Small businesses, farms and clinics that keep a standby generator need an automatic transfer switch panel. It watches the mains, calls the generator when the mains fails, moves the load across and moves it back afterwards. The two sources must never be joined, even if a switch contact has welded. If the control electronics die, the load must go back to healthy mains by itself. The neutral is switched with the phases.

The panel hangs on the wall of a plant room, dusty and sometimes splashed, at up to 40 °C. Two people fit it. Operators read its state and transfer by hand with the door shut; only a key opens the door. All power cables enter from below. Source cores arrive stripped; load cores and cable earths carry lugs for M8. The engine's 12 V battery and a volt-free start circuit are on site.

This is a middle-priced product: cost matters, but not ahead of safety. The maker builds low-voltage switchgear. Its tumbling machine takes only small pieces, so large parts are deburred by hand.

| Item | Target or limit |
|---|---|
| Yearly volume | 2,000 |
| Size over everything | 450 wide, 240 deep, 680 high (mm) |
| Mass | 25 kg at most |
| Rating | 100 A resistive, 400 V, 50 Hz, four poles |
| Fault | 10 kA supply behind 100 A fuses on each source |
| Impulse voltage | 6 kV |
| Enclosure | IP54, no fan, 40 °C room |
| Door open | live power parts finger-safe (IPXXB) |
| Blocked source | contacts stay at least 3 mm open |
| Door swing | 95 degrees at least |
| Cable entry | three M40 glands and one M20; 35 mm² cores |

# The design

**Two sources that can't meet**

The worst thing this panel can do is join the two sources, so I start there. One candidate is a motor-driven changeover switch with a single moving carriage. It can't close both ways, but it stays where it was last put. If the control dies while the load is on the generator, the load stays there after the mains returns.

I take two four-pole contactors instead, each held in by its own source. The relay that feeds the mains coil does so through its break contact, so a dead controller lets the generator contactor drop and the mains one close. Each coil is also wired through the other contactor's break contact.

Wiring alone doesn't cover a welded tip, so a mechanical interlock sits between the contactors, sunk half into each one's side. Each carrier moves a slider with a 45 degree slope. As the slider travels, it pushes a 3 mm steel pin 1.35 mm sideways, under the other slider. The pin is fully across after 3.7 mm of the 6.5 mm stroke, before the tips touch at 4.5 mm. If a bridge welds, its carrier springs back only the 2 mm of wipe. It is then still 4.5 mm in, and the pin still blocks.

The contactors could stand one above the other. In this layout that adds a 125 mm foot to a height of 609 mm, which makes 734 against the 680 allowed. It also puts cable mouths between the two, just where the interlock has to sit. Side by side they take 140 mm of width and put the interlock where it is needed.

**What 100 A and a fault ask of a pole**

A hinged contact arm would need a 30 mm² flexible conductor that bends at every operation. A sprung bridge needs none and breaks the circuit twice, 4.5 mm at each end. The bridge is copper, 7.5 x 4, and the fixed contact 10 x 3. Both have 30 mm², so 100 A gives 3.3 A/mm². Under its tip the fixed contact narrows to 7.5 x 3, which gives 4.4 A/mm² over a short length. The tips are silver tin oxide. Four notched steel plates at each tip split the arc.

A fault pushes the tips apart. I estimate that the fuses let through 7.5 kA peak, which repels a bridge with 50 N against a spring of only 15 N. A stiffer spring would load the magnet all the time. Instead, a soft steel U lies round each fixed contact and another round the bridge, and the fault current draws the two together. I estimate 44 N from them, so 59 N holds against 50. The bridge would lift from about 8.3 kA. That is a thin margin.

Shut, a magnet holds four contact springs at 15 N and two return springs at 8 N, 76 N together, plus about 2 N from an auxiliary contact. The coil has 2,200 turns on a 22 x 16 leg, so the flux density is 230 / (4.44 x 50 x 2,200 x 0.000352) = 1.34 T, or about 1.4 T allowing for the laminations' insulation, which ordinary electrical steel carries. Open, the magnet has to pull across 6.5 mm. At 85% of its voltage I estimate 17 N there, against 9 N from the return springs. The hard point is where the tips touch: 59 N against 53. That leaves only a tenth, so pull-in at 85% has to be tested.

**Two sets of poles to one set of studs**

Each load pole joins two contactor poles and ends on an M8 stud, at 40 mm pitch beside the contactors. Copper links 3 mm thick do this. Lying flat, their long runs would cross each other's legs. I stand the runs on edge at 12 mm pitch, which leaves 9 mm between faces and 9 mm over the legs that pass beneath. For 6 kV I need 5.5 mm. Two pairs of combs hold the runs apart in a fault. Three links pass through current transformers.

A clear hood covers the studs. Its cable slots are 11.5 mm wide and its skirts end 8 mm off the plate, both less than the 12 mm test finger. The contactors' cable mouths are 11 mm wide.

**A shut box that stays cool**

Vents would cost IP54, so I check whether the steel can shed the heat. I budget 45 W. Front, sides, top and bottom have about 0.64 m². At 5.5 W/m²K the air inside rises 45 / (0.64 x 5.5) = 13 K, to about 53 °C in the hottest room. I draw no vents, but the loss is a budget and the air is hotter at the top, so the temperature-rise test must show that the parts there bear it.

Back and sides are one folded piece of 1.5 mm steel, with roof and floor welded in. All four walls end in a forward lip that presses 5 mm of foam in the door to 3.3 mm, a squeeze of 34%. The hinges hide in the gutter outside the lip. The door is 2 mm, because it takes a push against its stay. A sliding arm stops it at 110 degrees. Two quarter-turn key locks draw it shut.

The gland plate seals on 4 mm foam, and steel rings stop it at 2.5 mm however hard the screws are turned. The floor opening is 320 x 119. The controller sits in the door on its own gasket. It has a display, lamps and twelve keys, and a rubber sheet behind its front seals the keys.

**How the pieces are made**

At 2,000 a year the large sheet parts don't pay for dies, so cabinet and door are laser cut, folded and powder coated, and the mounting plate is punched on a turret press. The edges of body and door that a hand meets are broken 0.2 mm by brush. The links are also laser cut, since each of the four differs. The main contacts and bridges run to 16,000 a year and more, so they are blanked from strip. The contactors' insulating parts are moulded in flame-retardant glass-filled polyamide, with draft, round inside corners and notches that open towards the parting. The lock bodies are zinc castings.

I buy the fuse holders, relays, terminals, rail, ducts, display, switches, hexagon spacers and all standard fasteners. The rail takes 10 x 38 fuses for the sensing and control wires.

**Order of assembly**

Body and door are welded with their studs and hinge parts, then coated. Each contactor is built aside: core, coil and springs into the base; contacts, carrier, bridges and arc chutes into the housing; then the two are screwed together. The interlock goes between the pair, and the pair onto the mounting plate. Insulators and transformers follow, then the links with their combs, the rail, ducts, wiring and hood. The finished plate lifts into the body on four M8 studs. The earth bar goes on last, because it covers one of the plate's nuts. It has to come off again before the plate does. Then the door is hung and its looms plugged in.

**Check against the brief**

- Volume: the processes are chosen for 2,000 a year; the hours per panel are still to be worked out.
- Cost: not shown; parts and labour have to be priced before release.
- Operation: keys, lamps and display serve with the door shut, and the rail has terminals for the battery and the volt-free start. Changeover and return are to be tested, also with a dead controller.
- Size: met, at 400 x 212 x 609 over keys and gland screws, against 450 x 240 x 680.
- Mass: to be confirmed by weighing. I budget 20 kg; by estimate the pieces may come to 2 kg more, still under the limit.
- Rating: copper sections as above; the temperature rise at 100 A is to be tested.
- Fault: to be tested. By estimate the contacts hold with about a tenth in hand on current.
- Impulse: to be tested. The links have 7 mm at their closest, between neighbouring legs, where 5.5 is needed.
- IP54 and 40 °C: to be tested. The seals depend on the installer punching the gland plate cleanly.
- Finger safety: not yet met, and to be tested. The hood is open at its upper end, where the links enter, and relies there on their epoxy coating. A scratch in it can give a shock, so the hood must reach over the links as far as the contactors, with no gap that lets the test finger in. The coils' leads pass behind the links there, and the auxiliary contacts' leads in front, so the hood's edge, its notches for wires and its turn in the assembly have to be worked out together.
- Blocked source: to be tested. The second slider meets the pin after 0.38 mm. With the plays taken up, the carrier moves about 0.6 mm. But the pin holds the carrier at one side only, and 0.3 mm of play in guides 29 mm high lets it tilt. The farthest pole, 52 mm away, sinks another 0.3 x 52 / 29 = 0.54 mm. A gap of 4 mm would end at 2.86 mm there, so I make it 4.5 mm, and by the sizes 4.5 - 0.6 - 0.54 = 3.36 mm remains.
- Door swing: met, 110 degrees against 95.
- Cable entry: met for the glands. Three M40 glands and an M20 need about 210 mm of the 319 mm free length. A stranded 35 mm² core, at most 7.9 mm thick, passes the contactor's 9.3 mm high mouth; a flexible one can reach 9.2 mm and has to be tried.

The edge break on body and door stays hand work, and needs inspection. The front lips of roof and floor don't have it in the model yet, and must get it too.

The model that follows doesn't have the longer hood yet, and that holds up its release.

design.py (build123d, millimetres) builds the pieces and their assembly, and ends with product, the parts list, where each made piece names the folder of its shop programs. Its other words: bodies: what moves as one, the first standing still; joins: how the copies of a body hold; joints: a tree, each at 0 in the pose drawn; stops: copies that meet at the end of a range; loops: pins that close a linkage; followers: pushed along until they touch; springs: their two ends; order: each copy with the way it comes from, and how far; show: about six seconds of the product at work; stands: false if it is held, hung or bolted down; mounted: what a wall, door or bench holds; yearly: how many are made in a year; spec: the ratings, loads, sizes and flows of such a product; drives: what moves each axis; harnesses: wires and cables with their ends, holds and runs, cut to length. Part 1 of 5:

FILE: design.py
"""Automatic transfer switch panel, 100 A, 400 V, four poles, with two interlocked contactors."""

from math import radians, sqrt, tan

from build123d import *


# Pieces that face the operator have x to the right, y up and z toward the operator.
CUT = Mode.SUBTRACT
DRAFT, ROOT, BLEND_R = 0.5, 0.5, 0.8  # of mouldings: the lean of their walls, the radius at the foot of bosses, and that inside walls
SHUT_OFF = 3  # the lean of a notch in a moulding's wall, along whose edges core and cavity shut on each other
PLAY = 0.3  # a running fit in a moulding
STAKE_PLAY, STAKE_HEAD = 0.2, (1.6, 0.5)  # round a staked peg; its head's width and height, in diameters
PILOT, SCREW_HOLE, SCREW_WELL = 2.35, 3.2, (9.4, 6.4)  # for ST2.9 screws in mouldings
CLEAR_M3, CLEAR_M4, CLEAR_M5, CLEAR_M8 = 3.4, 4.5, 5.5, 9

# Cabinet
WIDTH, HEIGHT, DEPTH = 400, 600, 200
SHEET, BEND = 1.5, 1.5
FOLD = SHEET + BEND
EDGE_BREAK = 0.2  # on the cut edges that a hand meets
BODY_DEPTH = 177
RIM, LIP_DEPTH = 20, 194.7  # gutter and sealing lip
WALL_HOLE, WALL_HOLES = 8.5, (165, 280)
OPENING, OPENING_R = (320, 119), 6
GLAND_PLATE, GLAND_SCREWS = (346, 160), (164, 142)
GLAND_GASKET, GLAND_GAP, GLAND_WINDOW = 4, 2.5, (319, 113)
GLAND_THICK, GLAND_STOP = 3, (10, 5.3)  # the plate, and the ring round each screw that sets the gasket's squeeze
GLAND_HEAD, GLAND_PILOT, GLAND_SCREW = 3.7, 3.8, 16
LIFT = GLAND_GAP + GLAND_THICK + GLAND_HEAD  # the screw heads are the lowest points
EARTH_STUD, STUD_FLANGE = 16, 0.8
WALL_STUDS = [(-110, 115), (-75, 115), (-260, 160)]  # height and depth on the right wall
GLAND_STUD = (110, -40)
RATING_LABEL, RATING_AT = (100, 78), (-209, 100)
FOIL = 0.2

# Door
DOOR_WIDTH, DOOR_HEIGHT, DOOR_DEPTH, DOOR_SEAM = 398, 598, 19, 0.2
DOOR_SHEET, DOOR_BEND = 2, 2  # thicker than the body, so that it bears a push against its stay
DOOR_FOLD = DOOR_SHEET + DOOR_BEND
DOOR_RELIEF = 1  # a slit between the folds at each corner
DOOR_SWING = 110
GASKET_WIDTH, GASKET, GASKET_R = 10, 5, (6, 3)
DOOR_STUD = (150, -160)
WARNING_SIDE, WARNING_Y = 97, -172
HINGE_X, HINGE_DEPTH, HINGE_Y = 192, 187, 220  # concealed in the gutter
LEAF, LEAF_HEIGHT, LEAF_EYE, LEAF_WEB = 2.5, 47.5, 5, (-7.5, 3)
KNUCKLE, KNUCKLE_EYE, KNUCKLE_WEB = 40, 4.5, 6.5
HINGE_PLAY = LEAF_HEIGHT - 2 * LEAF - KNUCKLE
KNUCKLE_SPAN, KNUCKLE_FOOT = 120, [(0, 0), (4, 0), (4, 7.5), (2, 12.5), (0, 12.5)]
KNUCKLE_REACH, LEAF_REACH = HINGE_X - (WIDTH / 2 - RIM), DEPTH - DOOR_SHEET - HINGE_DEPTH
HINGE_BORE, HINGE_PIN, HINGE_KNURL = 4, 3.8, 4.08
PIN_PROUD, PIN_CHAMFER, PIN_POINT = 2, 0.4, (0.6, 1)
PIN_END = -LEAF_HEIGHT - PIN_PROUD

# Door stay: an arm on a gusset in the body's corner, whose free end runs in a slotted angle on the door
STAY_X, STAY_DEPTH, STAY_STUD = 92, 184, 12
GUSSET, GUSSET_TIP, GUSSET_HEEL, GUSSET_DEPTH = 3, 78, 165, (150, 192)
STAY, STAY_WIDTH, STAY_THICK, STAY_PLAY = 190, 16, 4, 0.2
BUSH, BUSH_BORE, BUSH_FLANGE, BUSH_SEAT, BUSH_RECESS = 8, 4.3, 14, 1.5, (6, 1)
BUSH_LENGTH = BUSH_SEAT + STAY_THICK + STAY_PLAY
TRACK, TRACK_LEGS, TRACK_R, TRACK_END, TRACK_SPARE, TRACK_PLAY = 2, (27, 18), 4, 8.5, 3, 0.6
TRACK_SLOT = DEPTH - DOOR_SHEET - STAY_DEPTH
STAY_SWUNG = Vector(STAY_X - HINGE_X, HINGE_DEPTH - STAY_DEPTH).rotate(Axis.Z, -DOOR_SWING)  # the pivot, as seen from the open door
STAY_OPEN_X = HINGE_X + STAY_SWUNG.X - sqrt(STAY ** 2 - (STAY_SWUNG.Y - HINGE_DEPTH + STAY_DEPTH) ** 2)
STAY_TRAVEL = round(STAY_OPEN_X - (STAY_X - STAY) - TRACK_PLAY / 2, 1)

# Quarter-turn locks, z from the underside of the head
LOCK_X, LOCK_Y = -158, 229
LOCK_HEAD, LOCK_CROWN, LOCK_MOUTH, LOCK_PROUD, LOCK_RIM = 22.5, 18, 15, 4.5, 1
LOCK_THREAD, LOCK_FLATS, LOCK_LENGTH = 19, 16, 18.5
LOCK_BORE, LOCK_NECK, LOCK_SHOULDER, LOCK_WAIST, LOCK_R = 14, 10, -9, -15, 0.4
LOCK_SEAL, LOCK_SEAT, LOCK_PLAY, LOCK_END_PLAY, LOCK_DRAFT = 0.5, 0.4, 0.2, 0.15, 1.5
LOCK_TURN, LUG_ANGLE, LUG_HEIGHT = 90, 60, 4
RING_Z, RING_BORE, RING_CORD, RING_GROOVE, RING_SEAT = -6.8, 11, 1.5, 2, 11.6
CAM, CAM_WIDTH, CAM_REACH, CAM_SQUARE = 4, 16, 35, 7
CAM_KNEES, CAM_BEND, CAM_RAMP = (9.5, 20), 2.5, (6, 2.5)
CAM_Z = -LOCK_LENGTH - LOCK_END_PLAY
DRIVER_END, DRIVER_THREAD, DRIVER_DRILLED = CAM_Z - CAM + 0.2, 9.5, 12.5
DRIVER_CORE, DRIVER_CORED, DRIVER_DRILL = 3.1, 14.5, 3.3
KEY_PIN, KEY_PIN_TOP, KEY_BIT, KEY_BIT_TOP = 5, 4, (2, 9.5), 3
CAM_CRANK = DEPTH + LOCK_SEAT + CAM_Z - (BODY_DEPTH - SHEET)
CAM_TONGUE = CAM_REACH - CAM_KNEES[1] - 1

# Controller, z from the door's face
CONTROLLER_Y = 167
BEZEL, BEZEL_R, BEZEL_EDGE, BEZEL_WALL = (240, 178), 5, 2, 2.5
BEZEL_BACK, BEZEL_FRONT = 1, 11
BEZEL_GASKET, SEAL_RIB, SEAL_RIB_OUT, SEAL_RIB_Z = 5, 1.4, 4, 3.4  # a rib between rim and collar squeezes the foam by a third
BEZEL_INSIDE = BEZEL_FRONT - BEZEL_WALL
COLLAR, COLLAR_R, COLLAR_WALL, COLLAR_BACK, CASE_WALL = (222, 160), 4, 1.5, -6, 2
CUTOUT = (COLLAR[0] + 1, COLLAR[1] + 1)
SCREEN, SCREEN_AT = (69, 36), (-24, 21)
PANE, PANE_THICK, DISPLAY_HEIGHT = (72, 39), 1, 9.5
KEY, KEY_PROUD, KEY_TRAVEL, KEY_FLANGE, KEY_STEM = 17, 1, 0.3, (18.4, 0.8), 6
KEY_WALL, KEY_BORE, KEY_GAP = 1.8, 2.8, 0.2
KEY_FLAT = 8.8  # from the axis to a flat on the flange, which keeps the gate's vestige off the bezel
KEY_FLOAT = 0.3  # over each flange, so that the bezel never holds a switch down
KEY_SEAT = BEZEL_INSIDE + KEY_GAP + KEY_TRAVEL + KEY_FLANGE[1]  # pressed home, a flange stays clear of the membrane
MEMBRANE, MEMBRANE_EDGE = 0.5, [(-104, -58), (104, -58), (104, 59), (27, 59), (27, -8), (-83, -8), (-83, 44), (-104, 44)]
KEY_PITCH, CURSOR, KEY_ROW, MODE_KEY_X = 20, (61, 25), -34, 90
GREY_KEYS = [(CURSOR[0] + i * KEY_PITCH, CURSOR[1] + j * KEY_PITCH) for i, j in ((0, 1), (-1, 0), (0, 0), (1, 0), (-1, -1), (0, -1))]
GREY_KEYS += [(MODE_KEY_X, KEY_ROW + side * KEY_PITCH / 2) for side in (1, -1)]
MIMIC = (-49, -22)
WHITE_KEYS = [(MIMIC[0] + side * KEY_PITCH, KEY_ROW) for side in (-1, 1)]
RED_KEYS = [(5, KEY_ROW), (34, KEY_ROW)]
KEYS = GREY_KEYS + WHITE_KEYS + RED_KEYS
LAMP, SOURCE_LAMP, LOAD_LAMP_Y = 3, (38, 8.5), -9
STATUS_LAMP_X, STATUS_LAMP_Y, MODE_LAMP_X, MODE_LAMP_PITCH = -96, (35, 28), 56, 12.5
MIMIC_LAMPS = [(-SOURCE_LAMP[0], SOURCE_LAMP[1]), (-KEY_PITCH, 0), (0, LOAD_LAMP_Y), (KEY_PITCH, 0), SOURCE_LAMP]
LAMPS = [(MIMIC[0] + x, MIMIC[1] + y) for x, y in MIMIC_LAMPS] + [(STATUS_LAMP_X, y) for y in STATUS_LAMP_Y]
LAMPS += [(MODE_LAMP_X, KEY_ROW + row * MODE_LAMP_PITCH) for row in (1, 0, -1)]
LAMP_COLOURS = ["green"] * 5 + ["red", "green", "red", "yellow", "green"]
BOARD, BOARD_R, BOARD_THICK, BOARD_FRONT = (214, 152), 2, 1.6, -1.5
DISPLAY_PINS = (SCREEN_AT[0], SCREEN_AT[1] - SCREEN[1] / 2 - 3)
BOARD_BACK = BOARD_FRONT - BOARD_THICK
BOARD_SCREWS = [(-49, -46), (20, -17), (72, -34), (80, 4), (41, 45), (81, 45)]
CASE_SCREWS, BEZEL_BOSS, BEZEL_PILOT, CASE_BOSS = (101, 70), 6, 2.3, 7
SWITCH, SWITCH_CASE, SWITCH_HEIGHT, SWITCH_HEAD = 12, 3.5, 7.3, 6.9
SHELF_Z, CASE_BACK, CASE_HUMP, HUMP_R = -14, -32, (184, 104), 6
CASE_VENT, CASE_VENTS, CASE_VENT_Y = (2.5, 30), (11, 10), 25
CASE_RIM = (COLLAR[0] - 0.2, COLLAR[1] - 0.2)
SOCKET_Y, SOCKET_DEEP, SOCKET_ENDS, MAINS_PITCH, SIGNAL_PITCH = 63, 16, 3.5, 7.62, 5.08  # plug-in terminals: 400 V above, 12 V below
SOCKETS = {
    "J1": (-55, SOCKET_Y, MAINS_PITCH, ["ML1F", "ML2F", "ML3F", "MN"]),
    "J2": (-5, SOCKET_Y, MAINS_PITCH, ["GL1F", "GL2F", "GL3F", "GN"]),
    "J3": (70, -SOCKET_Y, SIGNAL_PITCH, ["BAT_F", "GND"]),
    "J4": (30, -SOCKET_Y, SIGNAL_PITCH, ["COILS", "K1", "K2", "K3", "M_SHUT", "G_SHUT", "GND"]),
    "J5": (-20, -SOCKET_Y, SIGNAL_PITCH, ["CT1", "CT2", "CT3", "CT_COM"]),
    "J6": (-70, -SOCKET_Y, SIGNAL_PITCH, ["RS485_A", "RS485_B", "GND", "HORN_FEED", "HORN"]),
}
BOARD_RIB, BOARD_RIBS = (1.4, 8), [-80, -30, 20, 55]  # they bear the push on the plugs
CLAMP, CLAMP_AT, CLAMP_REACH, CLAMP_GUIDE, CLAMP_GUIDE_HEIGHT = 4, (102, 40), 13, (12, 1.5), 3
CLAMP_SIZE, CLAMP_HEEL, CLAMP_HOLE, CLAMP_PILOT, CLAMP_BOSS_Z = (27, 13), 7.5, 4.2, 2.8, -4.5
JACK = CLAMP - SHELF_Z - DOOR_SHEET  # the jack screw's head seats on its clamp just as the gasket has its squeeze

# Mounting plate and earth bar
PLATE_SIZE, PLATE_THICK, PLATE_CORNER, PLATE_COLLAR = (350, 540), 2, 12, 1.7
PLATE_STUDS, PLATE_STUD, PLATE_SPACER = (155, 255), 35, 14
SPACER_TUBE = (16, 10)
PLATE_FACE = SHEET + PLATE_SPACER + PLATE_THICK
SPARE_HOLES = [(-3, -157, 3), (-7, -160.5, 3), (141, -258, 4.5)]
EARTH_BAR, EARTH_BAR_THICK, EARTH_AT, EARTH_PILLAR = (12, 76), 5, (158, -220), 35
EARTH_FIXINGS, EARTH_BOLTS, EARTH_TOP = (12.5, -12.5), (29, -29), EARTH_PILLAR + EARTH_BAR_THICK
EARTH_BOLT, EARTH_BOLT_PROUD, PILLAR_THREAD = 25, 8, 14
EARTH_LABEL, EARTH_LABEL_AT = 20, (141.5, EARTH_AT[1])
EARTH_POST, EARTH_POST_Y, POST_LABEL_Y, FLANGE_NUT = 30, -225, -250, 8  # one for each power cable's 16 mm2 earth lug

# Contactors, z from the plate
CONTACTOR_WIDTH, CONTACTOR_LENGTH = 70, 104
PAIR_AT = (81, -105)
CONTACTOR_X = [PAIR_AT[0] + side * CONTACTOR_WIDTH / 2 for side in (-1, 1)]
FOOT_LENGTH, FOOT, FOOT_HOLES = 125, 3, (30, 57.5)
POLE_PITCH, POLE_WIDTH = 17, 15.2
POLES = [(i - 1.5) * POLE_PITCH for i in range(4)]
BASE_TOP, HOUSING_TOP, SHOULDER = 36, 89, 91
WALL = 2
NOSE, NOSE_TOP, NOSE_WALL, NOSE_EAR, NOSE_HOLE = (68, 45), 114, 1.6, 8, 6
WELL, DECK = (65.4, 61), 64  # magnet room and the floor of the pole chambers
DECK_UNDER = DECK - WALL
POCKET_Y = WELL[1] / 2 + WALL
POCKET_END, POCKET_FLOOR, CAGE_SHAFT = 50.2, BASE_TOP + WALL, 12
CHAMBER_R, CHAMBER_FLOOR_R = 1, 0.4  # as large as the cages and the contacts' wings allow
CABLE_MOUTH, LINK_MOUTH = (11, 41, 50.3), (12, 46.2, 50.8)  # width, sill and top
SLEEVE_MOUTH, BLADE_MOUTH = (8.6, 53.9, 59.4), (5.8, 52.2, 56)  # one keyhole, whose foot guides the sensing blade
PARTITIONS = [x + POLE_PITCH / 2 for x in POLES[:-1]]
GROOVE, GROOVE_DEEP, GROOVE_TOP, CORNER_GROOVE_X = 1.2, 1, 64, 34.7
TWIN_GROOVES = [x + side * GROOVE for x in PARTITIONS for side in (-1, 1)]
TOE, TOE_TOP, TOE_GAP = 46, 8, 12
RIB, CORE_NEST, PORT_STOP = 1.6, 40, 9
COLUMNS, COLUMN, COLUMN_BORE, COLUMN_PILOT = (POLE_PITCH, 35), 7, 4.2, (56, 76)
TONGUE, TONGUE_PLAY, TONGUE_Y, TONGUE_RIB = (2.4, 1.4), 0.1, 24, 2.6  # they locate the housing in the base's well
BOBBIN_PIPS, BOBBIN_RIB_X, CORE_STOP_X, PORT_STOP_Y = (13.2, 9.4), 20, 6, 8
COVER = (CONTACTOR_WIDTH - 1, CONTACTOR_LENGTH - 1)
AUX_DECK, COVER_SEAM, DECK_PEG, DECK_COLUMN, DECK_PEGS = 27, 0.1, 2.5, 3.4, [(0, 10), (0, -10)]
KEY_HOLE, KEY_COLLAR, KEY_COLLAR_DEEP = 7.5, 11.4, 6.8  # a slack source screw rises 0.4 to its collar

# Magnet
STROKE, WIPE = 6.5, 2  # a carrier that the interlock blocks can sink and tilt by 1.14, and must keep 3 of gap
GAP = STROKE - WIPE
CORE_LENGTH, STACK, CENTRE_LEG, OUTER_LEG, YOKE = 58, 22, 16, 9, 9
CORE_Z, POLE_FACE, RESIDUAL_GAP = 4.7, 29, 0.15
CORE_PAD, CORE_PAD_SIZE, CORE_PAD_Z, CORE_PADS = 3, (18, 4), 2.2, [(0, 12), (0, -12)]
ARMATURE_Z, ARMATURE_HEIGHT = POLE_FACE + STROKE, 19.5
CROSSBAR_Z, SADDLE, SADDLE_X = 59, 3, 5
ARMATURE_PIN, ARMATURE_PIN_LENGTH, ARMATURE_PIN_Z = 3, 26, 52
SHADING, SHADING_DEEP, SHADED = 1.5, 2, 4.5
SHADING_Y = CORE_LENGTH / 2 - SHADING - SHADED / 2
BOBBIN_Z, BOBBIN_TOP, BOBBIN_FLANGE = CORE_Z + YOKE, 35.2, 1.5
BOBBIN_TUBE, BOBBIN_R, COIL_BUILD = (24.8, 18.8), 1.5, 9.6
BOBBIN_BORE, BOBBIN_LEAD = (STACK + 0.5, CENTRE_LEG + 0.5), 0.6
BOBBIN_RIM, BOBBIN_EAR, BOBBIN_PEGS, BOBBIN_PIP = 0.6, (7.2, 8), 2, 2.4
TAB, TAB_THICK, TAB_PEG, TAB_PEG_Y, TAB_END = 4.8, 0.8, 2, 15.5, 60
TAG, TAG_Y, TAG_EYE, TAG_EYE_Z = 6, 10, 1, 3.9
TAB_X = BOBBIN_TUBE[0] / 2 + COIL_BUILD + TAB / 2
COIL_TURNS, COIL_WIRE, COIL_TAPE, COIL_HEIGHT = 2200, 0.25, 0.3, BOBBIN_TOP - BOBBIN_Z - 2 * BOBBIN_FLANGE
COIL_LEAD, COIL_LEAD_Y, COIL_SLOT = 0.9, (5.6, 7.2), 1.2  # over its sleeve; where it rises, and where it turns to its tag
COIL_LEAD_R, COIL_HOOK_Y = 0.6, TAG_Y + TAB_THICK + TAG_EYE / 2
RETURN_X, RETURN_D, RETURN_WIRE, RETURN_COILS, RETURN_FREE = 18.5, 8, 0.6, 6, 32
RETURN_PEG, RETURN_PEG_SLOT = RETURN_D - 2 * RETURN_WIRE - PLAY, 3.5
CHEEK, CHEEK_END, FORK, FORK_X = 2.2, 4, 2.6, 25.1
PULL_OPEN, PULL_SHUT = 24, 200  # newtons at 230 V

# Poles
CONTACT_WIDTH, CONTACT_THICK, TAIL_Z, RISER_Y = 10, 3, 50, 33
CONTACT_SCREW, CONTACT_SCREW_Y, CONTACT_SINK = (2.9, 9.5), 23.2, 5.5
CONTACT_BOSS, CONTACT_BOSS_Z, CONTACT_PILOT_Z = 6.5, 55.5, 56.8
CONTACT_WINGS, CONTACT_ENDS, CONTACT_BEND = (14, 7.2), (7, 49.6), 2.5
TIP, TIP_THICK, TIP_Y = (7, 9), 1.5, 13
CONTACT_TOP = DECK + CONTACT_THICK
BRIDGE_Z = CONTACT_TOP + 2 * TIP_THICK + GAP
BRIDGE_LENGTH, BRIDGE_THICK, BRIDGE_WIDTH = 36, 4, 7.5
FIXED_IRON, MOVING_IRON = (13.1, 10.5, 2), (10.7, 11.5, 1.2)  # width, length and thickness
IRON_GAP, IRON_PAD_Y = 1.5, 21  # the gap between their legs, shut, is the tips' allowance for wear
PRESSURE_D, PRESSURE_WIRE, PRESSURE_COILS, PRESSURE_FREE, PRESSURE_LENGTH = 7.8, 0.8, 4, 11.4, 8.5
TOWER, TOWER_DEEP, TOWER_ROOF = 13.2, 12, 1.5
FIXED_IRON_Y, MOVING_IRON_Y = CONTACT_ENDS[0] + FIXED_IRON[1] / 2, (TOWER_DEEP + MOVING_IRON[1]) / 2 + 0.2
IRON_SEAT = CONTACT_ENDS[0] + FIXED_IRON[1] + 0.25  # where the fixed iron's seat ends, on the contact and in the deck
WINDOW_TOP = BRIDGE_Z + BRIDGE_THICK + PRESSURE_LENGTH
CAGE_WIDTH, CAGE_LENGTH, CAGE_Y, CAGE_R = 14, 10.5, 44.3, 0.5
CAGE_WINDOW, CAGE_FLOOR, CAGE_TOP = (11, 15), 5, 23
TERMINAL_SCREW = 20  # M6, tightened to 3 N m (IEC 60947-1)
CHUTE_Y, CHUTE_WIDTH, CHUTE_LENGTH, CHUTE_WALL = 19.5, 14.4, 11.5, 1.5
ARC_PLATE, ARC_WIDTH, ARC_GROOVE, ARC_PITCH = 1, 12, 0.4, 2.5  # the grooves deepen from the mouth to the back
ARC_LEVELS = [ARC_PITCH * (i + 1) - ARC_PLATE for i in range(4)]
ARC_NOTCH, ARC_TANG, ARC_HEAD = (7, 6), 3, (4.5, 0.8)
CHUTE_VENT, CHUTE_VENT_X, CHUTE_RIB_X, CHUTE_RIB_TOP = (2.4, 1.2), 3.7, 7, 84

# Insulated lipped blade terminals of the sensing wires, and the pressure plates over them
BLADE, SLEEVE_Y, SLEEVE_RISE = 0.8, 51, 2.8
BLADE_WIDTH, BLADE_ENDS, BLADE_LIP = 4.6, (38.4, 51.6), 2.1
PRESSURE_PLATE, PRESSURE_PLATE_THICK, PRESSURE_PLATE_Y, PRESSURE_NOTCH = (10.6, 13), 2, 43.4, (5, 2.6)
TAIL_TOP = TAIL_Z + CONTACT_THICK
PHASE_SLEEVE, NEUTRAL_SLEEVE = (5.5, 14), (8, 16)

# Auxiliary contacts, one make and one break in each nose
POST, POST_DEEP, POST_TOP = 8.4, 7, 113
AUX_SCREWS, AUX_THICK, AUX_PEG, AUX_PEG_IN = (22.5, 8.5), 1.5, 2, 6.5
AUX_STRIP, AUX_COLLAR, AUX_PEDESTAL, AUX_BORE, AUX_RIB = (21, 7), 1.3, 8, 5, (7, 2.6)
MAKE_Z, BREAK_Z = 95, 104.5
WIRE_SLOT, WIRE_SLOT_TOP = 6.8, BREAK_Z + 6
AUX_BRIDGE, AUX_BRIDGE_WIDTH, AUX_BRIDGE_LENGTH, AUX_WAIST = 0.8, 5, 22, 3.6
AUX_TIP, AUX_TIP_HEIGHT, AUX_TIP_CROWN = 3, 0.7, 0.2
AUX_SPRING_D, AUX_SPRING_WIRE, AUX_SPRING_COILS, AUX_SPRING_FREE, AUX_SPRING = 3.2, 0.3, 9, 12, 8
MAKE_BRIDGE_Z, BREAK_BRIDGE_Z = MAKE_Z + AUX_THICK + 2 * AUX_TIP_HEIGHT + GAP, BREAK_Z - 2 * AUX_TIP_HEIGHT - AUX_BRIDGE

# Interlock, sunk half into each contactor's side
PORT, PORT_Z, PORT_TOP = 22, 23.5, 52
BLANK_GROOVE, BLANK_LIP, BLANK_LAP = (0.1, -2.5), 1.3, 2
INTERLOCK_HALF, INTERLOCK_WALL = 5.5, 1.5
BOLT, BOLT_LENGTH, BOLT_Z = 3, 16, 31.5
SLIDER, SLIDER_WIDTH, SLIDER_PLAY, SLIDER_TOP = 3.5, 8, (0.15, 0.05), 49.6  # the play inward, and outward; the top leaves room for the gate's vestige
BOLT_SHIFT, SLOPE_TOP, SLOPE = 1.6, 3.7, 45
ARM_Z, ARM, ARM_WIDTH, ARM_REACH = 45, 3, 7, 8.3
CASE_SCREW_X, CASE_SCREW_Z, CASE_SCREW_HOLE, CASE_SCREW_PILOT = 7.5, 42.5, 2.4, 1.7
CASE_SCREW_WELL, CASE_SCREW_SEAT = 4.6, 4.5
CASE_POCKET, CASE_POCKET_Z = (3.6, 3), (27, 36.5, 48.5)

# Load side
LINK, LINK_WIDTH, LINK_HOLE, LINK_LEAD = 3, 16, 8.4, 1.5
LINK_Z = TAIL_Z - LINK
SPINE, SPINE_TOP, SPINE_FIRST, SPINE_PITCH, LINK_END = 12, 24, 106, 12, 10
SPINE_Y = [PAIR_AT[1] + SPINE_FIRST - SPINE_PITCH * i for i in range(4)]
LOAD_FIRST, LOAD_PITCH, LOAD_Y = -154, 40, -115
LOAD_X = [LOAD_FIRST + LOAD_PITCH * i for i in range(4)]
BETWEEN_LOADS = [x + LOAD_PITCH / 2 for x in LOAD_X[:3]]
COMB_X, COMB_Y, COMB_Z = (BETWEEN_LOADS[1], -9), (SPINE_Y[0] + SPINE_Y[-1] - LINK) / 2, LINK_Z + SPINE_TOP - SPINE / 2
COMB, COMB_HEIGHT, COMB_POCKET_Y, COMB_SCREWS, COMB_HOLE, COMB_SLOT = 10, 10, 22.7, 28.5, 5.6, LINK + 2 * PLAY
COMB_PILLAR = COMB_Z - COMB_HEIGHT
INSULATOR, INSULATOR_GROOVE, INSULATOR_WAIST = 28, (8, 21), 3
INSERT, INSERT_LENGTH, INSERT_THREAD = 13, 19, 12
INSERT_NECK, INSERT_GROOVE, INSERT_DRILLED = 11.4, (8, 11), 17
LOAD_STUD = 35
CT, CT_WINDOW, CT_LENGTH, CT_WALL, CT_Y = 38, 17.5, 22, 1.2, -72
CT_CORE, CT_CORE_LENGTH, CT_BUILD = (23, 32.5), 14, 1.2
CT_LEADS, CT_LEAD_AT = 3.6, (0, -sum(CT_CORE) / 4)
CT_TOP = CT_WALL + CT_CORE_LENGTH + 2 * CT_BUILD
CT_FOOT, CT_FOOT_WIDTH, CT_FOOT_LENGTH, CT_SCREWS, CT_SOLE = 2.2, 34, 44, (12.5, 16.5), -LINK_Z - LINK / 2
CT_DRAFT, CT_CROWN = 0.8, 0.2  # the foot thickens from its screws to the parting
CT_LEG, CT_LEG_X, CT_TURNS, CT_WIRE = (2, 33), 10, 100, 0.63
DIODE, DIODE_LEAD, DIODE_SPAN, DIODE_ANGLE = (3, 6.5), 0.8, 11, 40
DIODE_PLACE = Rot(0, 0, DIODE_ANGLE) * Pos(*CT_LEAD_AT, CT_TOP)
GUARD_THICK, GUARD_Z, GUARD_SIDES, GUARD_ENDS, GUARD_PILLAR_Y = 2, 80, (-176.5, -17.5), (-175, -20), (-38, -155)
SKIRT_GAP, SKIRT_END, SKIRT_RELIEF, CABLE_SLOT, CABLE_Z = 8, -42, 3, 11.5, 55

# Rail, its devices and the ducts
RAIL_LENGTH, RAIL_AT = 320, (-14, 120)
RAIL, RAIL_DEEP, RAIL_TROUGH, RAIL_THICK, RAIL_PITCH = 35, 7.5, 27, 1, 25  # IEC 60715 TH 35-7.5
RAIL_SCREWS = [(RAIL_AT[0] + i * RAIL_PITCH, RAIL_AT[1]) for i in (-5.5, 0.5, 5.5)]
STOP_WIDTH, CHARGER_WIDTH, FUSE_WIDTH, RELAY_WIDTH, BLOCK_WIDTH = 6, 40, 17.5, 15.8, 5.2
FUSES, RELAYS, NEUTRALS, BLOCKS = 8, 3, 4, 14
FUSE_LENGTH, BLOCK_LENGTH, RELAY_LENGTH, CHARGER_LENGTH = 80, 48, 78, 96
ENTRY_Z, ENTRY_DEEP, WAY = 14, 3, 5
FUSE, FUSE_CAP, FUSE_AT = (10.3, 38), 9.5, (2, 50)  # IEC 60269-2, 10 x 38
FUSE_PIVOT, FUSE_SWING, FUSE_DRAWER = (-18, 42), 45, 13.5
RELAY, RELAY_Z = (12.6, 29), (22, 48)
BLOCK_TOP, BRIDGE_SHAFT, BRIDGED = 39, (2.6, 10), 3
# A low end stop on each side of the charger leaves both its flanks in the air
ROW = [STOP_WIDTH, CHARGER_WIDTH, STOP_WIDTH] + [FUSE_WIDTH] * FUSES + [RELAY_WIDTH] * RELAYS + [BLOCK_WIDTH] * BLOCKS + [STOP_WIDTH]
ROW_X = [RAIL_AT[0] - sum(ROW) / 2 + sum(ROW[:i]) + width / 2 for i, width in enumerate(ROW)]
DUCT, DUCT_DEEP, DUCT_WALL, DUCT_SLOT, DUCT_PITCH = 25, 40, 1.5, 6, 12.5
DUCT_X, DUCT_LENGTH, DUCT_Y, DUCT_SILL = -12.5, 320, (40, 200), 8
RISER_X = DUCT_X + DUCT_LENGTH / 2 + DUCT / 2
RISER_LENGTH = DUCT_Y[1] - DUCT_Y[0] + DUCT
DUCT_FIXING, RISER_FIXING = 130, 55
DUCT_SCREWS = [(DUCT_X + side * DUCT_FIXING, y) for y in DUCT_Y for side in (-1, 1)]
DUCT_SCREWS += [(RISER_X, RAIL_AT[1] + side * RISER_FIXING) for side in (-1, 1)]
RISER_GAP = DUCT_PITCH + DUCT_SLOT, RAIL_AT[1] - 1.5 * DUCT_PITCH  # width and height of the 12 V loom's way out
TIE_MOUNTS, TIE_MOUNT = [(RISER_X + 3, y) for y in (-120, -30)], 5
WALL_MOUNTS = [(215, 110), (75, 110)]  # height and depth: the 400 V loom's, then the 12 V loom's
DOOR_MOUNTS = [(145, 215, 90), (100, 260, 0), (35, 260, 0), (145, 35, 90), (105, 72, 0), (55, 72, 0), (-5, 60, 0), (-55, 60, 0)]  # with the loom's angle
SITE_MOUNTS = [(y, 45) for y in (-230, -110, 10)]  # on the left wall: they lead the installer's 12 V cables from the floor to the lower duct's open end

# Battery charger: x runs up, y out from the rail's face, and its shells meet at z = 0
CHARGER_DEEP, CHARGER_HALF = 112, CHARGER_WIDTH / 2
CHARGER_BOSS, CHARGER_WELL, CHARGER_WELL_STEP = 6.5, (14, 11), 2
CHARGER_BOARD, CHARGER_BOARD_Z, CHARGER_SCREWS = (90, 106), -14.5, (39.5, 47.5)
CHARGER_SOCKET_Y, CHARGER_SOCKET_ENDS = 86, 3
CHARGER_SOCKETS = {"J1": (1, MAINS_PITCH, ["ML2F", "MN"]), "J2": (-1, SIGNAL_PITCH, ["CHARGE", "GND"])}  # 230 V above, 12 V below
CHARGER_LAMPS, CHARGER_LAMP_Z = (-20, -12), 6
CHARGER_VENT, CHARGER_VENTS, CHARGER_VENT_Y = (1.2, 14), (11, 5), 44
HOOK_DEEP, HOOK_REACH, HOOK_WALL = 5, 1.7, 3
RECESS, BEHIND_LIP = RAIL / 2 + 0.2, -RAIL_THICK - 0.2
CATCH, CATCH_PLAY, CATCH_TRAVEL, CATCH_EYE, CATCH_CHANNEL = 3.3, 0.15, 2.2, (10, 8), 5.3
CATCH_HEAD, CATCH_SHANK, CATCH_NECK, CATCH_SLOT, CATCH_PEG = 18, 8, 5, (6, 2.5), (2.1, 6)
CATCH_SPRING_D, CATCH_SPRING_WIRE, CATCH_SPRING_COILS, CATCH_SPRING_FREE, CATCH_SPRING = 3.2, 0.4, 8, 13, 10.5
CATCH_SPRING_X, CATCH_SEAT, CATCH_Z = 7, WALL - CHARGER_LENGTH / 2, -CATCH_PLAY - CATCH / 2


def corners(x, y):
    return [(i * x, j * y) for j in (1, -1) for i in (-1, 1)]


def spaced(count, pitch):
    return [(i - (count - 1) / 2) * pitch for i in range(count)]


def grown(size, by):
    return size[0] + 2 * by, size[1] + 2 * by


def rectangle(width, height, radius=0):
    with BuildSketch() as shape:
        RectangleRounded(width, height, radius) if radius else Rectangle(width, height)
    return shape.sketch


def disc(diameter):
    with BuildSketch() as shape:
        Circle(diameter / 2)
    return shape.sketch


def hexagon(flats):
    with BuildSketch() as shape:
        RegularPolygon(flats / 2, 6, major_radius=False)
    return shape.sketch


def outline(*points):
    with BuildSketch() as shape:
        Polygon(*points, align=None)
    return shape.sketch


def sector(radius, start, angle, corner=0.6):
    with BuildSketch() as shape:
        with BuildLine():
            arc = CenterArc((0, 0), radius, start, angle)
            Polyline(arc @ 1, (0, 0), arc @ 0)
        make_face()
        fillet(shape.vertices(), corner)
    return shape.sketch


def folded(points, thickness, radius):
    """Section of a bent strip: one face runs through the points, and the metal lies to its left."""
    face = [Vector(*point) for point in points]
    ways = [(b - a).normalized() for a, b in zip(face, face[1:])]
    lefts = [Vector(-way.Y, way.X) for way in ways]
    back = [p + (a + b) * thickness / (1 + a.dot(b)) for p, a, b in zip(face, lefts[:1] + lefts, lefts + lefts[-1:])]
    outer = [a.cross(b).Z > 0 for a, b in zip(ways, ways[1:])]
    with BuildSketch() as shape:
        with BuildLine():
            FilletPolyline(*face, radius=[radius + thickness * out for out in outer])
            FilletPolyline(*back, radius=[radius + thickness * (not out) for out in outer])
            Line(face[0], back[0])
            Line(face[-1], back[-1])
        make_face()
    return shape.sketch


def prism(sketch, start, end, at=((0, 0),), draft=0, mode=Mode.ADD, blend=0):
    """Extrudes a sketch from one level to another at each place, narrowing by the draft as it goes; blend rounds its far end."""
    solid = extrude(sketch, abs(end - start), dir=(0, 0, 1), taper=draft, mode=Mode.PRIVATE).solid()
    if blend:
        solid = solid.fillet(blend, solid.edges().group_by(Axis.Z)[-1])
    with Locations(*[(x, y, start) for x, y in at]):
        add(solid if end > start else solid.mirror(Plane.XY), mode=mode)


def new_edges_at(level):
    return edges(Select.LAST).filter_by_position(Axis.Z, level - 0.01, level + 0.01)


def rooted(sketch, start, end, at=((0, 0),), draft=DRAFT, root=ROOT, blend=0):
    """A prism that stands on a face, with a fillet round its foot."""
    prism(sketch, start, end, at, draft, blend=blend)
    fillet(new_edges_at(start), root)


def notch(size, rim, end, at, mode=CUT):
    """A notch in a moulding's rim. It has that size at its end, and widens toward the rim."""
    prism(rectangle(*grown(size, abs(end - rim) * tan(radians(SHUT_OFF)))), rim, end, at, SHUT_OFF, mode)


def across(sketch, plane, width, at=((0, 0),), mode=Mode.ADD):
    """Extrudes a sketch evenly to both sides of an upright plane at each place."""
    solid = extrude(plane * sketch, width / 2, both=True, mode=Mode.PRIVATE)
    with Locations(*at):
        add(solid, mode=mode)


def parted(sketch, width, at=((0, 0),), level=0):
    """Extrudes a sketch with draft to both sides of a mould's parting."""
    for side in (1, -1):
        prism(sketch, level, level + side * width / 2, at, DRAFT)


def tapped_collars(size, sheet, height, at=((0, 0),)):
    """Holes drawn through to the back of a sheet that lies on z = 0."""
    prism(disc(size + sheet), 0, -height, at)
    prism(disc(size), -height, sheet, at, mode=CUT)


def stakes(diameter, foot, grip, at, staked):
    """Pegs that pass through a strip, and are then melted down to a head."""
    (wide, high), neck = STAKE_HEAD, foot + grip
    prism(disc(diameter), foot, neck if staked else neck + wide ** 2 * high * diameter, at, DRAFT)
    if staked:
        prism(disc(wide * diameter), neck, neck + high * diameter, at)


def turned(*points, mode=Mode.ADD):
    revolve(Plane.XZ * outline(*points), Axis.Z, mode=mode)


def flat(sketch, thickness):
    with BuildPart() as piece:
        extrude(sketch, thickness)
    return piece.part


def tube(outside, inside, length):
    with BuildPart() as piece:
        with BuildSketch():
            Circle(outside / 2)
            Circle(inside / 2, mode=CUT)
        extrude(amount=length)
    return piece.part


# ---------------------------------------------------------------- Cabinet

GLAND_SPOTS = [(i * GLAND_SCREWS[0], j * GLAND_SCREWS[1] / 2) for j in (1, -1) for i in (-1, 0, 1)]


def make_body(deburred=True):
    """Back and both sides, each side folded into a flange and a sealing lip."""
    side, lip = WIDTH / 2, WIDTH / 2 - RIM
    right = [(side, 0), (side, BODY_DEPTH), (lip, BODY_DEPTH), (lip, LIP_DEPTH)]
    mitre = [(lip + BEND, HEIGHT / 2 - RIM + BEND), (side - FOLD, HEIGHT / 2 - FOLD), (side - FOLD, HEIGHT / 2)]
    with BuildPart() as body:
        across(folded([(-x, z) for x, z in right[::-1]] + right, SHEET, BEND), Plane.XZ, HEIGHT)
        with BuildSketch(Plane.XY.offset(BODY_DEPTH - FOLD)):
            Polygon(*mitre, *[(-x, y) for x, y in mitre[::-1]], align=None)
            mirror(about=Plane.XZ)
        extrude(amount=DEPTH, mode=CUT)
        prism(disc(WALL_HOLE), 0, SHEET, corners(*WALL_HOLES), mode=CUT)
        if deburred:
            chamfer(body.edges().filter_by(Axis.Y).group_by(Axis.Z)[-1], EDGE_BREAK)  # the lips
            chamfer(body.edges().filter_by(Axis.X).group_by(Axis.Z)[0], EDGE_BREAK)  # top and bottom, on round both sides
    return body.part


def make_roof():
    """Lies between the sides, outer face at z = 0, with its rim mitred to theirs."""
    side, lip = WIDTH / 2, WIDTH / 2 - RIM
    with BuildPart() as roof:
        across(folded([(-LIP_DEPTH, RIM), (-BODY_DEPTH, RIM), (-BODY_DEPTH, 0), (-SHEET, 0)], SHEET, BEND), Plane.YZ, WIDTH - 2 * SHEET)
        fillet(roof.edges().filter_by(Axis.Z).group_by(Axis.Y)[-1], BEND)
        with BuildSketch(Plane.XZ.offset(BODY_DEPTH - FOLD)):
            Polygon((side, 0), (side, RIM + SHEET), (lip - SHEET, RIM + SHEET), (lip - SHEET, RIM - BEND),
                    (lip + BEND, RIM - BEND), (side - FOLD, FOLD), (side - FOLD, 0), align=None)
            mirror(about=Plane.YZ)
        extrude(amount=DEPTH, mode=CUT)
    return roof.part


def make_floor():
    middle = -BODY_DEPTH / 2
    with BuildPart() as floor:
        add(make_roof())
        prism(rectangle(*OPENING, OPENING_R), 0, SHEET, [(0, middle)], mode=CUT)
        prism(disc(GLAND_PILOT), 0, SHEET, [(x, middle + y) for x, y in GLAND_SPOTS], mode=CUT)
    return floor.part


def make_gland_plate():
    """Blank: the installer punches it for the glands. With 300 N of cables on it, the gasket is still squeezed by 30% between the screws."""
    with BuildPart() as plate:
        extrude(rectangle(*GLAND_PLATE, OPENING_R), GLAND_THICK)
        prism(disc(CLEAR_M5), 0, GLAND_THICK, GLAND_SPOTS, mode=CUT)
    return plate.part


def make_gland_gasket():
    """Closed-cell foam; its holes hold the stop rings."""
    with BuildPart() as gasket:
        with BuildSketch():
            RectangleRounded(*GLAND_PLATE, OPENING_R)
            RectangleRounded(*GLAND_WINDOW, OPENING_R, mode=CUT)
            with Locations(*GLAND_SPOTS):
                Circle(GLAND_STOP[0] / 2, mode=CUT)
        extrude(amount=GLAND_GASKET)
    return gasket.part


def make_plate_spacer():
    return tube(*SPACER_TUBE, PLATE_SPACER)


def make_rating_label():
    return flat(rectangle(*RATING_LABEL, 2), FOIL)


# ---------------------------------------------------------------- Door, hinges and locks


def double_d(diameter, flats):
    with BuildSketch() as shape:
        Circle(diameter / 2)
        Rectangle(flats, diameter, mode=Mode.INTERSECT)
    return shape.sketch


def make_door(deburred=True):
    """A tray with its face at z = 0; the side flanges lap the top and bottom ones."""
    def tray(span):
        return folded([(span / 2, -DOOR_DEPTH), (span / 2, 0), (-span / 2, 0), (-span / 2, -DOOR_DEPTH)], DOOR_SHEET, DOOR_BEND)

    with BuildPart() as door:
        across(tray(DOOR_WIDTH), Plane.XZ, DOOR_HEIGHT)
        prism(rectangle(DOOR_WIDTH - 2 * DOOR_FOLD, DOOR_HEIGHT), 0, -DOOR_SHEET, mode=CUT)
        across(tray(DOOR_HEIGHT), Plane.YZ, DOOR_WIDTH - 2 * DOOR_FOLD)
        prism(rectangle(DOOR_WIDTH - 2 * (DOOR_SHEET + DOOR_SEAM), DOOR_SHEET), -DOOR_FOLD, -DOOR_DEPTH,
              [(0, side * (DOOR_HEIGHT - DOOR_SHEET) / 2) for side in (1, -1)])
        prism(rectangle(DOOR_RELIEF, DOOR_FOLD), 0, -DOOR_FOLD,
              corners((DOOR_WIDTH - DOOR_RELIEF) / 2 - DOOR_FOLD, (DOOR_HEIGHT - DOOR_FOLD) / 2), mode=CUT)
        prism(rectangle(*CUTOUT, 2), 0, -DOOR_SHEET, [(0, CONTROLLER_Y)], mode=CUT)
        prism(double_d(*grown((LOCK_THREAD, LOCK_FLATS), LOCK_PLAY)), 0, -DOOR_SHEET, [(LOCK_X, LOCK_Y), (LOCK_X, -LOCK_Y)], mode=CUT)
        if deburred:
            seams = door.edges().filter_by(Axis.Z).group_by(SortBy.LENGTH)[-1].group_by(lambda edge: abs(edge.center().Y))[-1]
            chamfer(door.edges().group_by(Axis.Z)[0] + seams, EDGE_BREAK)  # the rim, and the outside of the corners
    return door.part


def make_door_gasket():
    lip = grown((WIDTH, HEIGHT), -RIM - SHEET / 2)
    with BuildPart() as gasket:
        with BuildSketch():
            RectangleRounded(*grown(lip, GASKET_WIDTH / 2), GASKET_R[0])
            RectangleRounded(*grown(lip, -GASKET_WIDTH / 2), GASKET_R[1], mode=CUT)
        extrude(amount=GASKET)
    return gasket.part


def make_hinge_knuckle():
    """Its foot is welded along the body's lip, and stiffens it as far as the corner. The open door's flange passes behind its web."""
    with BuildPart() as knuckle:
        with BuildSketch():
            Circle(KNUCKLE_EYE)
            with Locations((-KNUCKLE_REACH, -KNUCKLE_EYE)):
                Rectangle(KNUCKLE_REACH, KNUCKLE_WEB, align=Align.MIN)
            Circle(HINGE_BORE / 2, mode=CUT)
        extrude(amount=KNUCKLE)
        with BuildSketch(Plane.XY.offset(KNUCKLE / 2)):
            with Locations((-KNUCKLE_REACH, -KNUCKLE_EYE)):
                Polygon(*KNUCKLE_FOOT, align=None)
        extrude(amount=KNUCKLE_SPAN / 2, both=True)
        fillet(knuckle.edges(Select.NEW), BLEND_R)
    return knuckle.part


def make_hinge_leaf():
    """A U with two eyes, welded to the door. Its end play takes up the scatter of bending and welding."""
    inner, outer = LEAF_WEB
    knee = LEAF + BEND - LEAF_REACH
    with BuildPart() as leaf:
        across(folded([(LEAF_EYE, LEAF_HEIGHT), (-LEAF_REACH, LEAF_HEIGHT), (-LEAF_REACH, 0), (LEAF_EYE, 0)], LEAF, BEND), Plane.XZ, 4 * LEAF_EYE)
        with BuildSketch():
            Circle(LEAF_EYE)
            Polygon((-LEAF_REACH, inner), (knee + 1, inner), (0, -LEAF_EYE), (0, outer), (-LEAF_REACH, outer), align=None)
            Circle(HINGE_BORE / 2, mode=CUT)
        extrude(amount=LEAF_HEIGHT, mode=Mode.INTERSECT)
    return leaf.part


def make_hinge_pin():
    """Its knurled top is driven into the door leaf's upper eye."""
    shank, knurl = HINGE_PIN / 2, HINGE_KNURL / 2
    with BuildPart() as pin:
        turned((0, PIN_PROUD), (knurl - PIN_CHAMFER, PIN_PROUD), (knurl, PIN_PROUD - PIN_CHAMFER), (knurl, PIN_CHAMFER - LEAF), (shank, -LEAF),
               (shank, PIN_END + PIN_POINT[1]), (shank - PIN_POINT[0], PIN_END), (0, PIN_END))
    return pin.part


def make_stay_gusset():
    """Welded on the floor's lip and to the side wall, into which it leads the stay's pull."""
    (back, front), lip, wall, flange = GUSSET_DEPTH, WIDTH / 2 - RIM - SHEET, WIDTH / 2 - SHEET, BODY_DEPTH - FOLD
    with BuildPart() as gusset:
        with BuildSketch() as blank:
            Polygon((GUSSET_TIP, -front), (lip, -front), (lip, -flange), (wall, -flange), (wall, -back), (GUSSET_HEEL, -back), (GUSSET_TIP, -flange), align=None)
            fillet(blank.vertices(), BEND)
        extrude(amount=GUSSET)
    return gusset.part


def make_stay_arm():
    """Its eye, at the origin, turns on one bush; the other is screwed to its far end."""
    with BuildPart() as arm:
        with BuildSketch():
            SlotCenterPoint((-STAY / 2, 0), (0, 0), STAY_WIDTH)
            Circle((BUSH + STAY_PLAY) / 2, mode=CUT)
        extrude(amount=STAY_THICK)
        prism(disc(4), 0, STAY_THICK, [(-STAY, 0)], mode=CUT)  # tapped M4
    return arm.part


def make_stay_bush():
    """The recess in its flange clears a stud's weld."""
    flange, shank, bore, recess, deep = BUSH_FLANGE / 2, BUSH / 2, BUSH_BORE / 2, BUSH_RECESS[0] / 2, BUSH_RECESS[1]
    with BuildPart() as bush:
        turned((recess, 0), (flange, 0), (flange, BUSH_SEAT), (shank, BUSH_SEAT), (shank, BUSH_LENGTH), (bore, BUSH_LENGTH), (bore, deep), (recess, deep))
    return bush.part


def make_stay_track():
    """Spot welded to the door. The bush lies at the origin when the door is shut, and at the slot's right end it stops the door."""
    (shelf, back), middle = TRACK_LEGS, ((STAY_TRAVEL - TRACK_SPARE) / 2, 0)
    with BuildPart() as track:
        angle = folded([(-TRACK_SLOT, back), (-TRACK_SLOT, 0), (shelf - TRACK_SLOT, 0)], TRACK, TRACK)
        across(angle, Plane.YZ, STAY_TRAVEL + TRACK_SPARE + 2 * TRACK_END, [middle])
        fillet(track.edges().filter_by(Axis.Z).group_by(Axis.Y)[-1], TRACK_R)
        with BuildSketch():
            SlotCenterPoint(middle, (STAY_TRAVEL, 0), BUSH + TRACK_PLAY)
        extrude(amount=TRACK, mode=CUT)
    return track.part


def make_warning_label():
    with BuildPart() as label:
        with BuildSketch() as triangle:
            Triangle(a=WARNING_SIDE, b=WARNING_SIDE, c=WARNING_SIDE)
            fillet(triangle.vertices(), 1)
        extrude(amount=FOIL)
    return label.part


def make_lock_housing():
    """M19 x 1 with two flats; a recess in its shoulder limits the driver to a quarter turn."""
    head, body, bore, neck = LOCK_HEAD / 2, LOCK_THREAD / 2, LOCK_BORE / 2, LOCK_NECK / 2
    mouth, over_ring = (LOCK_MOUTH / 2, LOCK_PROUD), RING_Z + RING_GROOVE
    with BuildPart() as housing:
        turned((neck, LOCK_RIM), (body, LOCK_RIM), (body, 0.12 - LOCK_LENGTH), (neck, -LOCK_LENGTH))
        prism(rectangle(LOCK_FLATS, LOCK_HEAD), LOCK_RIM, -LOCK_LENGTH, mode=Mode.INTERSECT)
        turned((neck, 0), (LOCK_FLATS / 2 - 0.2, 0), (head, 0.1), (head, LOCK_RIM), (LOCK_CROWN / 2, LOCK_PROUD - 0.2), mouth, (neck, LOCK_PROUD))
        turned((0, LOCK_PROUD), mouth, (bore + (over_ring - LOCK_SHOULDER) * tan(radians(LOCK_DRAFT)), over_ring), (bore, LOCK_SHOULDER),
               (neck + 0.15, LOCK_SHOULDER), (neck, LOCK_WAIST), (neck + 0.25, -LOCK_LENGTH), (0, -LOCK_LENGTH), mode=CUT)
        fillet(new_edges_at(LOCK_SHOULDER), LOCK_R)
        prism(sector(bore - 0.1, 45 - LUG_ANGLE / 2, LOCK_TURN + LUG_ANGLE), LOCK_SHOULDER + LOCK_R, LOCK_SHOULDER - LUG_HEIGHT - LOCK_R, draft=2, mode=CUT, blend=LOCK_R)
    return housing.part

def make_lock_driver():
    """For a 5 mm double-bit key."""
    rim, neck, top = (LOCK_BORE - LOCK_PLAY) / 2, (LOCK_NECK - LOCK_PLAY) / 2, 2 * RING_Z - LOCK_SHOULDER
    groove, upper, lower = RING_SEAT / 2, RING_Z + RING_GROOVE / 2, RING_Z - RING_GROOVE / 2
    tapped, tip = DRIVER_END + DRIVER_THREAD, DRIVER_END + DRIVER_DRILLED
    with BuildPart() as driver:
        prism(disc(2 * rim), LOCK_SHOULDER + LOCK_R, top, draft=1)
        prism(disc(2 * rim), LOCK_SHOULDER + LOCK_R, LOCK_SHOULDER, draft=45)
        turned((groove, lower), (rim, lower), (rim, upper), (groove, upper), mode=CUT)
        fillet(driver.edges().filter_by(GeomType.CIRCLE).group_by(SortBy.RADIUS)[0], LOCK_R)
        rooted(disc(2 * neck), LOCK_SHOULDER, CAM_Z, draft=0.8, root=LOCK_R)
        prism(disc(KEY_PIN), top, KEY_PIN_TOP, draft=1)
        prism(rectangle(*KEY_BIT, 0.5), top, KEY_BIT_TOP, draft=1)
        fillet(driver.faces().filter_by_position(Axis.Z, top - 0.01, top + 0.01)[0].inner_wires()[0].edges(), ROOT)
        prism(sector(rim - 0.2, 45 - LUG_ANGLE / 2, LUG_ANGLE), LOCK_SHOULDER + LOCK_R, LOCK_SHOULDER - LUG_HEIGHT, draft=2)
        prism(rectangle(CAM_SQUARE - LOCK_PLAY, CAM_SQUARE - LOCK_PLAY, 0.6), CAM_Z, DRIVER_END, draft=1)
        turned((0, DRIVER_END), (2, DRIVER_END), (2, tapped), (DRIVER_DRILL / 2, tapped), (DRIVER_DRILL / 2, tip - 1), (0, tip), mode=CUT)  # M4
        prism(disc(DRIVER_CORE), DRIVER_END, DRIVER_END + DRIVER_CORED, draft=1.5, mode=CUT)
    return driver.part


def make_lock_cam():
    """A cranked tongue; its bevelled edges ride up behind the body's flange."""
    half = CAM_WIDTH / 2
    with BuildPart() as cam:
        across(folded([(half, 0), (-CAM_KNEES[0], 0), (-CAM_KNEES[1], -CAM_CRANK), (-CAM_REACH, -CAM_CRANK)], CAM, CAM_BEND), Plane.XZ, CAM_WIDTH)
        prism(rectangle(CAM_REACH + half, CAM_WIDTH, 4), 0, -CAM_CRANK - CAM, [((half - CAM_REACH) / 2, 0)], mode=Mode.INTERSECT)
        prism(rectangle(CAM_SQUARE, CAM_SQUARE, 0.5), 0, -CAM, mode=CUT)
        for side in (1, -1):
            lead_in = outline((side * half, -CAM_CRANK), (side * (half - CAM_RAMP[0]), -CAM_CRANK), (side * half, -CAM_CRANK - CAM_RAMP[1]))
            across(lead_in, Plane.YZ, CAM_TONGUE, [(CAM_TONGUE / 2 - CAM_REACH, 0)], CUT)
    return cam.part


def make_lock_seal():
    with BuildPart() as seal:
        extrude(disc(LOCK_HEAD), LOCK_SEAL)
        extrude(double_d(LOCK_THREAD, LOCK_FLATS), LOCK_SEAL, mode=CUT)
    return seal.part


# ---------------------------------------------------------------- Controller


def make_bezel():
    bosses = BOARD_SCREWS + corners(*CASE_SCREWS)
    with BuildPart() as bezel:
        prism(rectangle(*BEZEL, BEZEL_R), BEZEL_BACK, BEZEL_FRONT, draft=2)
        fillet(bezel.edges().group_by(Axis.Z)[-1], BEZEL_EDGE)
        prism(rectangle(*grown(BEZEL, -BEZEL_WALL), BEZEL_R - BEZEL_WALL), BEZEL_BACK, BEZEL_INSIDE, draft=2, mode=CUT, blend=BLEND_R)
        # Sealing rib, collar through the door and bosses for the board
        rooted(rectangle(*grown(COLLAR, SEAL_RIB_OUT), COLLAR_R), BEZEL_INSIDE, SEAL_RIB_Z)
        prism(rectangle(*grown(COLLAR, SEAL_RIB_OUT - SEAL_RIB), COLLAR_R - SEAL_RIB), SEAL_RIB_Z, BEZEL_INSIDE, draft=DRAFT, mode=CUT, blend=ROOT)
        rooted(rectangle(*COLLAR, COLLAR_R), BEZEL_INSIDE, COLLAR_BACK)
        prism(rectangle(*grown(COLLAR, -COLLAR_WALL), COLLAR_R - COLLAR_WALL), COLLAR_BACK, BEZEL_INSIDE, draft=DRAFT, mode=CUT, blend=ROOT)
        rooted(disc(BEZEL_BOSS), BEZEL_INSIDE, BOARD_FRONT, bosses)
        prism(disc(BEZEL_PILOT), BOARD_FRONT, BEZEL_INSIDE, bosses, DRAFT, CUT)
        prism(rectangle(*BOARD_RIB), BEZEL_INSIDE, BOARD_FRONT, [(x, side * ((COLLAR[1] - BOARD_RIB[1]) / 2 - 1)) for x in BOARD_RIBS for side in (1, -1)], DRAFT)
        # Display, keys and lamps
        prism(rectangle(*SCREEN, 1), BEZEL_INSIDE, BEZEL_FRONT, [SCREEN_AT], mode=CUT)
        prism(rectangle(*grown(PANE, 0.1), 1), BEZEL_FRONT - PANE_THICK, BEZEL_FRONT, [SCREEN_AT], mode=CUT)
        prism(disc(KEY + 2 * KEY_GAP), BEZEL_INSIDE, BEZEL_FRONT, KEYS, mode=CUT)
        prism(disc(KEY_FLANGE[0] + 2 * KEY_GAP), BEZEL_INSIDE, KEY_SEAT + KEY_FLOAT, KEYS, mode=CUT, blend=KEY_GAP)
        prism(disc(LAMP), BEZEL_INSIDE, BEZEL_FRONT, LAMPS, mode=CUT)
    return bezel.part


def make_window():
    return flat(rectangle(*PANE, 1), PANE_THICK)


def make_key():
    """Its flange, at z = 0, is sunk into the back of the bezel; its round stem only bears on the switch's flat head, at any angle."""
    top, seat = BEZEL_FRONT + KEY_PROUD - KEY_SEAT, BOARD_FRONT + SWITCH_HEIGHT - KEY_SEAT
    with BuildPart() as key:
        prism(disc(KEY_FLANGE[0]), 0, -KEY_FLANGE[1])
        split(bisect_by=Plane.YZ.offset(KEY_FLAT), keep=Keep.BOTTOM)
        rooted(disc(KEY), 0, top, draft=1, root=KEY_GAP, blend=BLEND_R)
        prism(disc(KEY - 2 * KEY_WALL), -KEY_FLANGE[1], top - KEY_WALL, draft=1, mode=CUT, blend=ROOT)
        rooted(disc(KEY_STEM), top - KEY_WALL, seat, draft=1, root=KEY_GAP, blend=ROOT)
        prism(disc(KEY_BORE), seat, top - KEY_WALL, draft=1, mode=CUT)
    return key.part
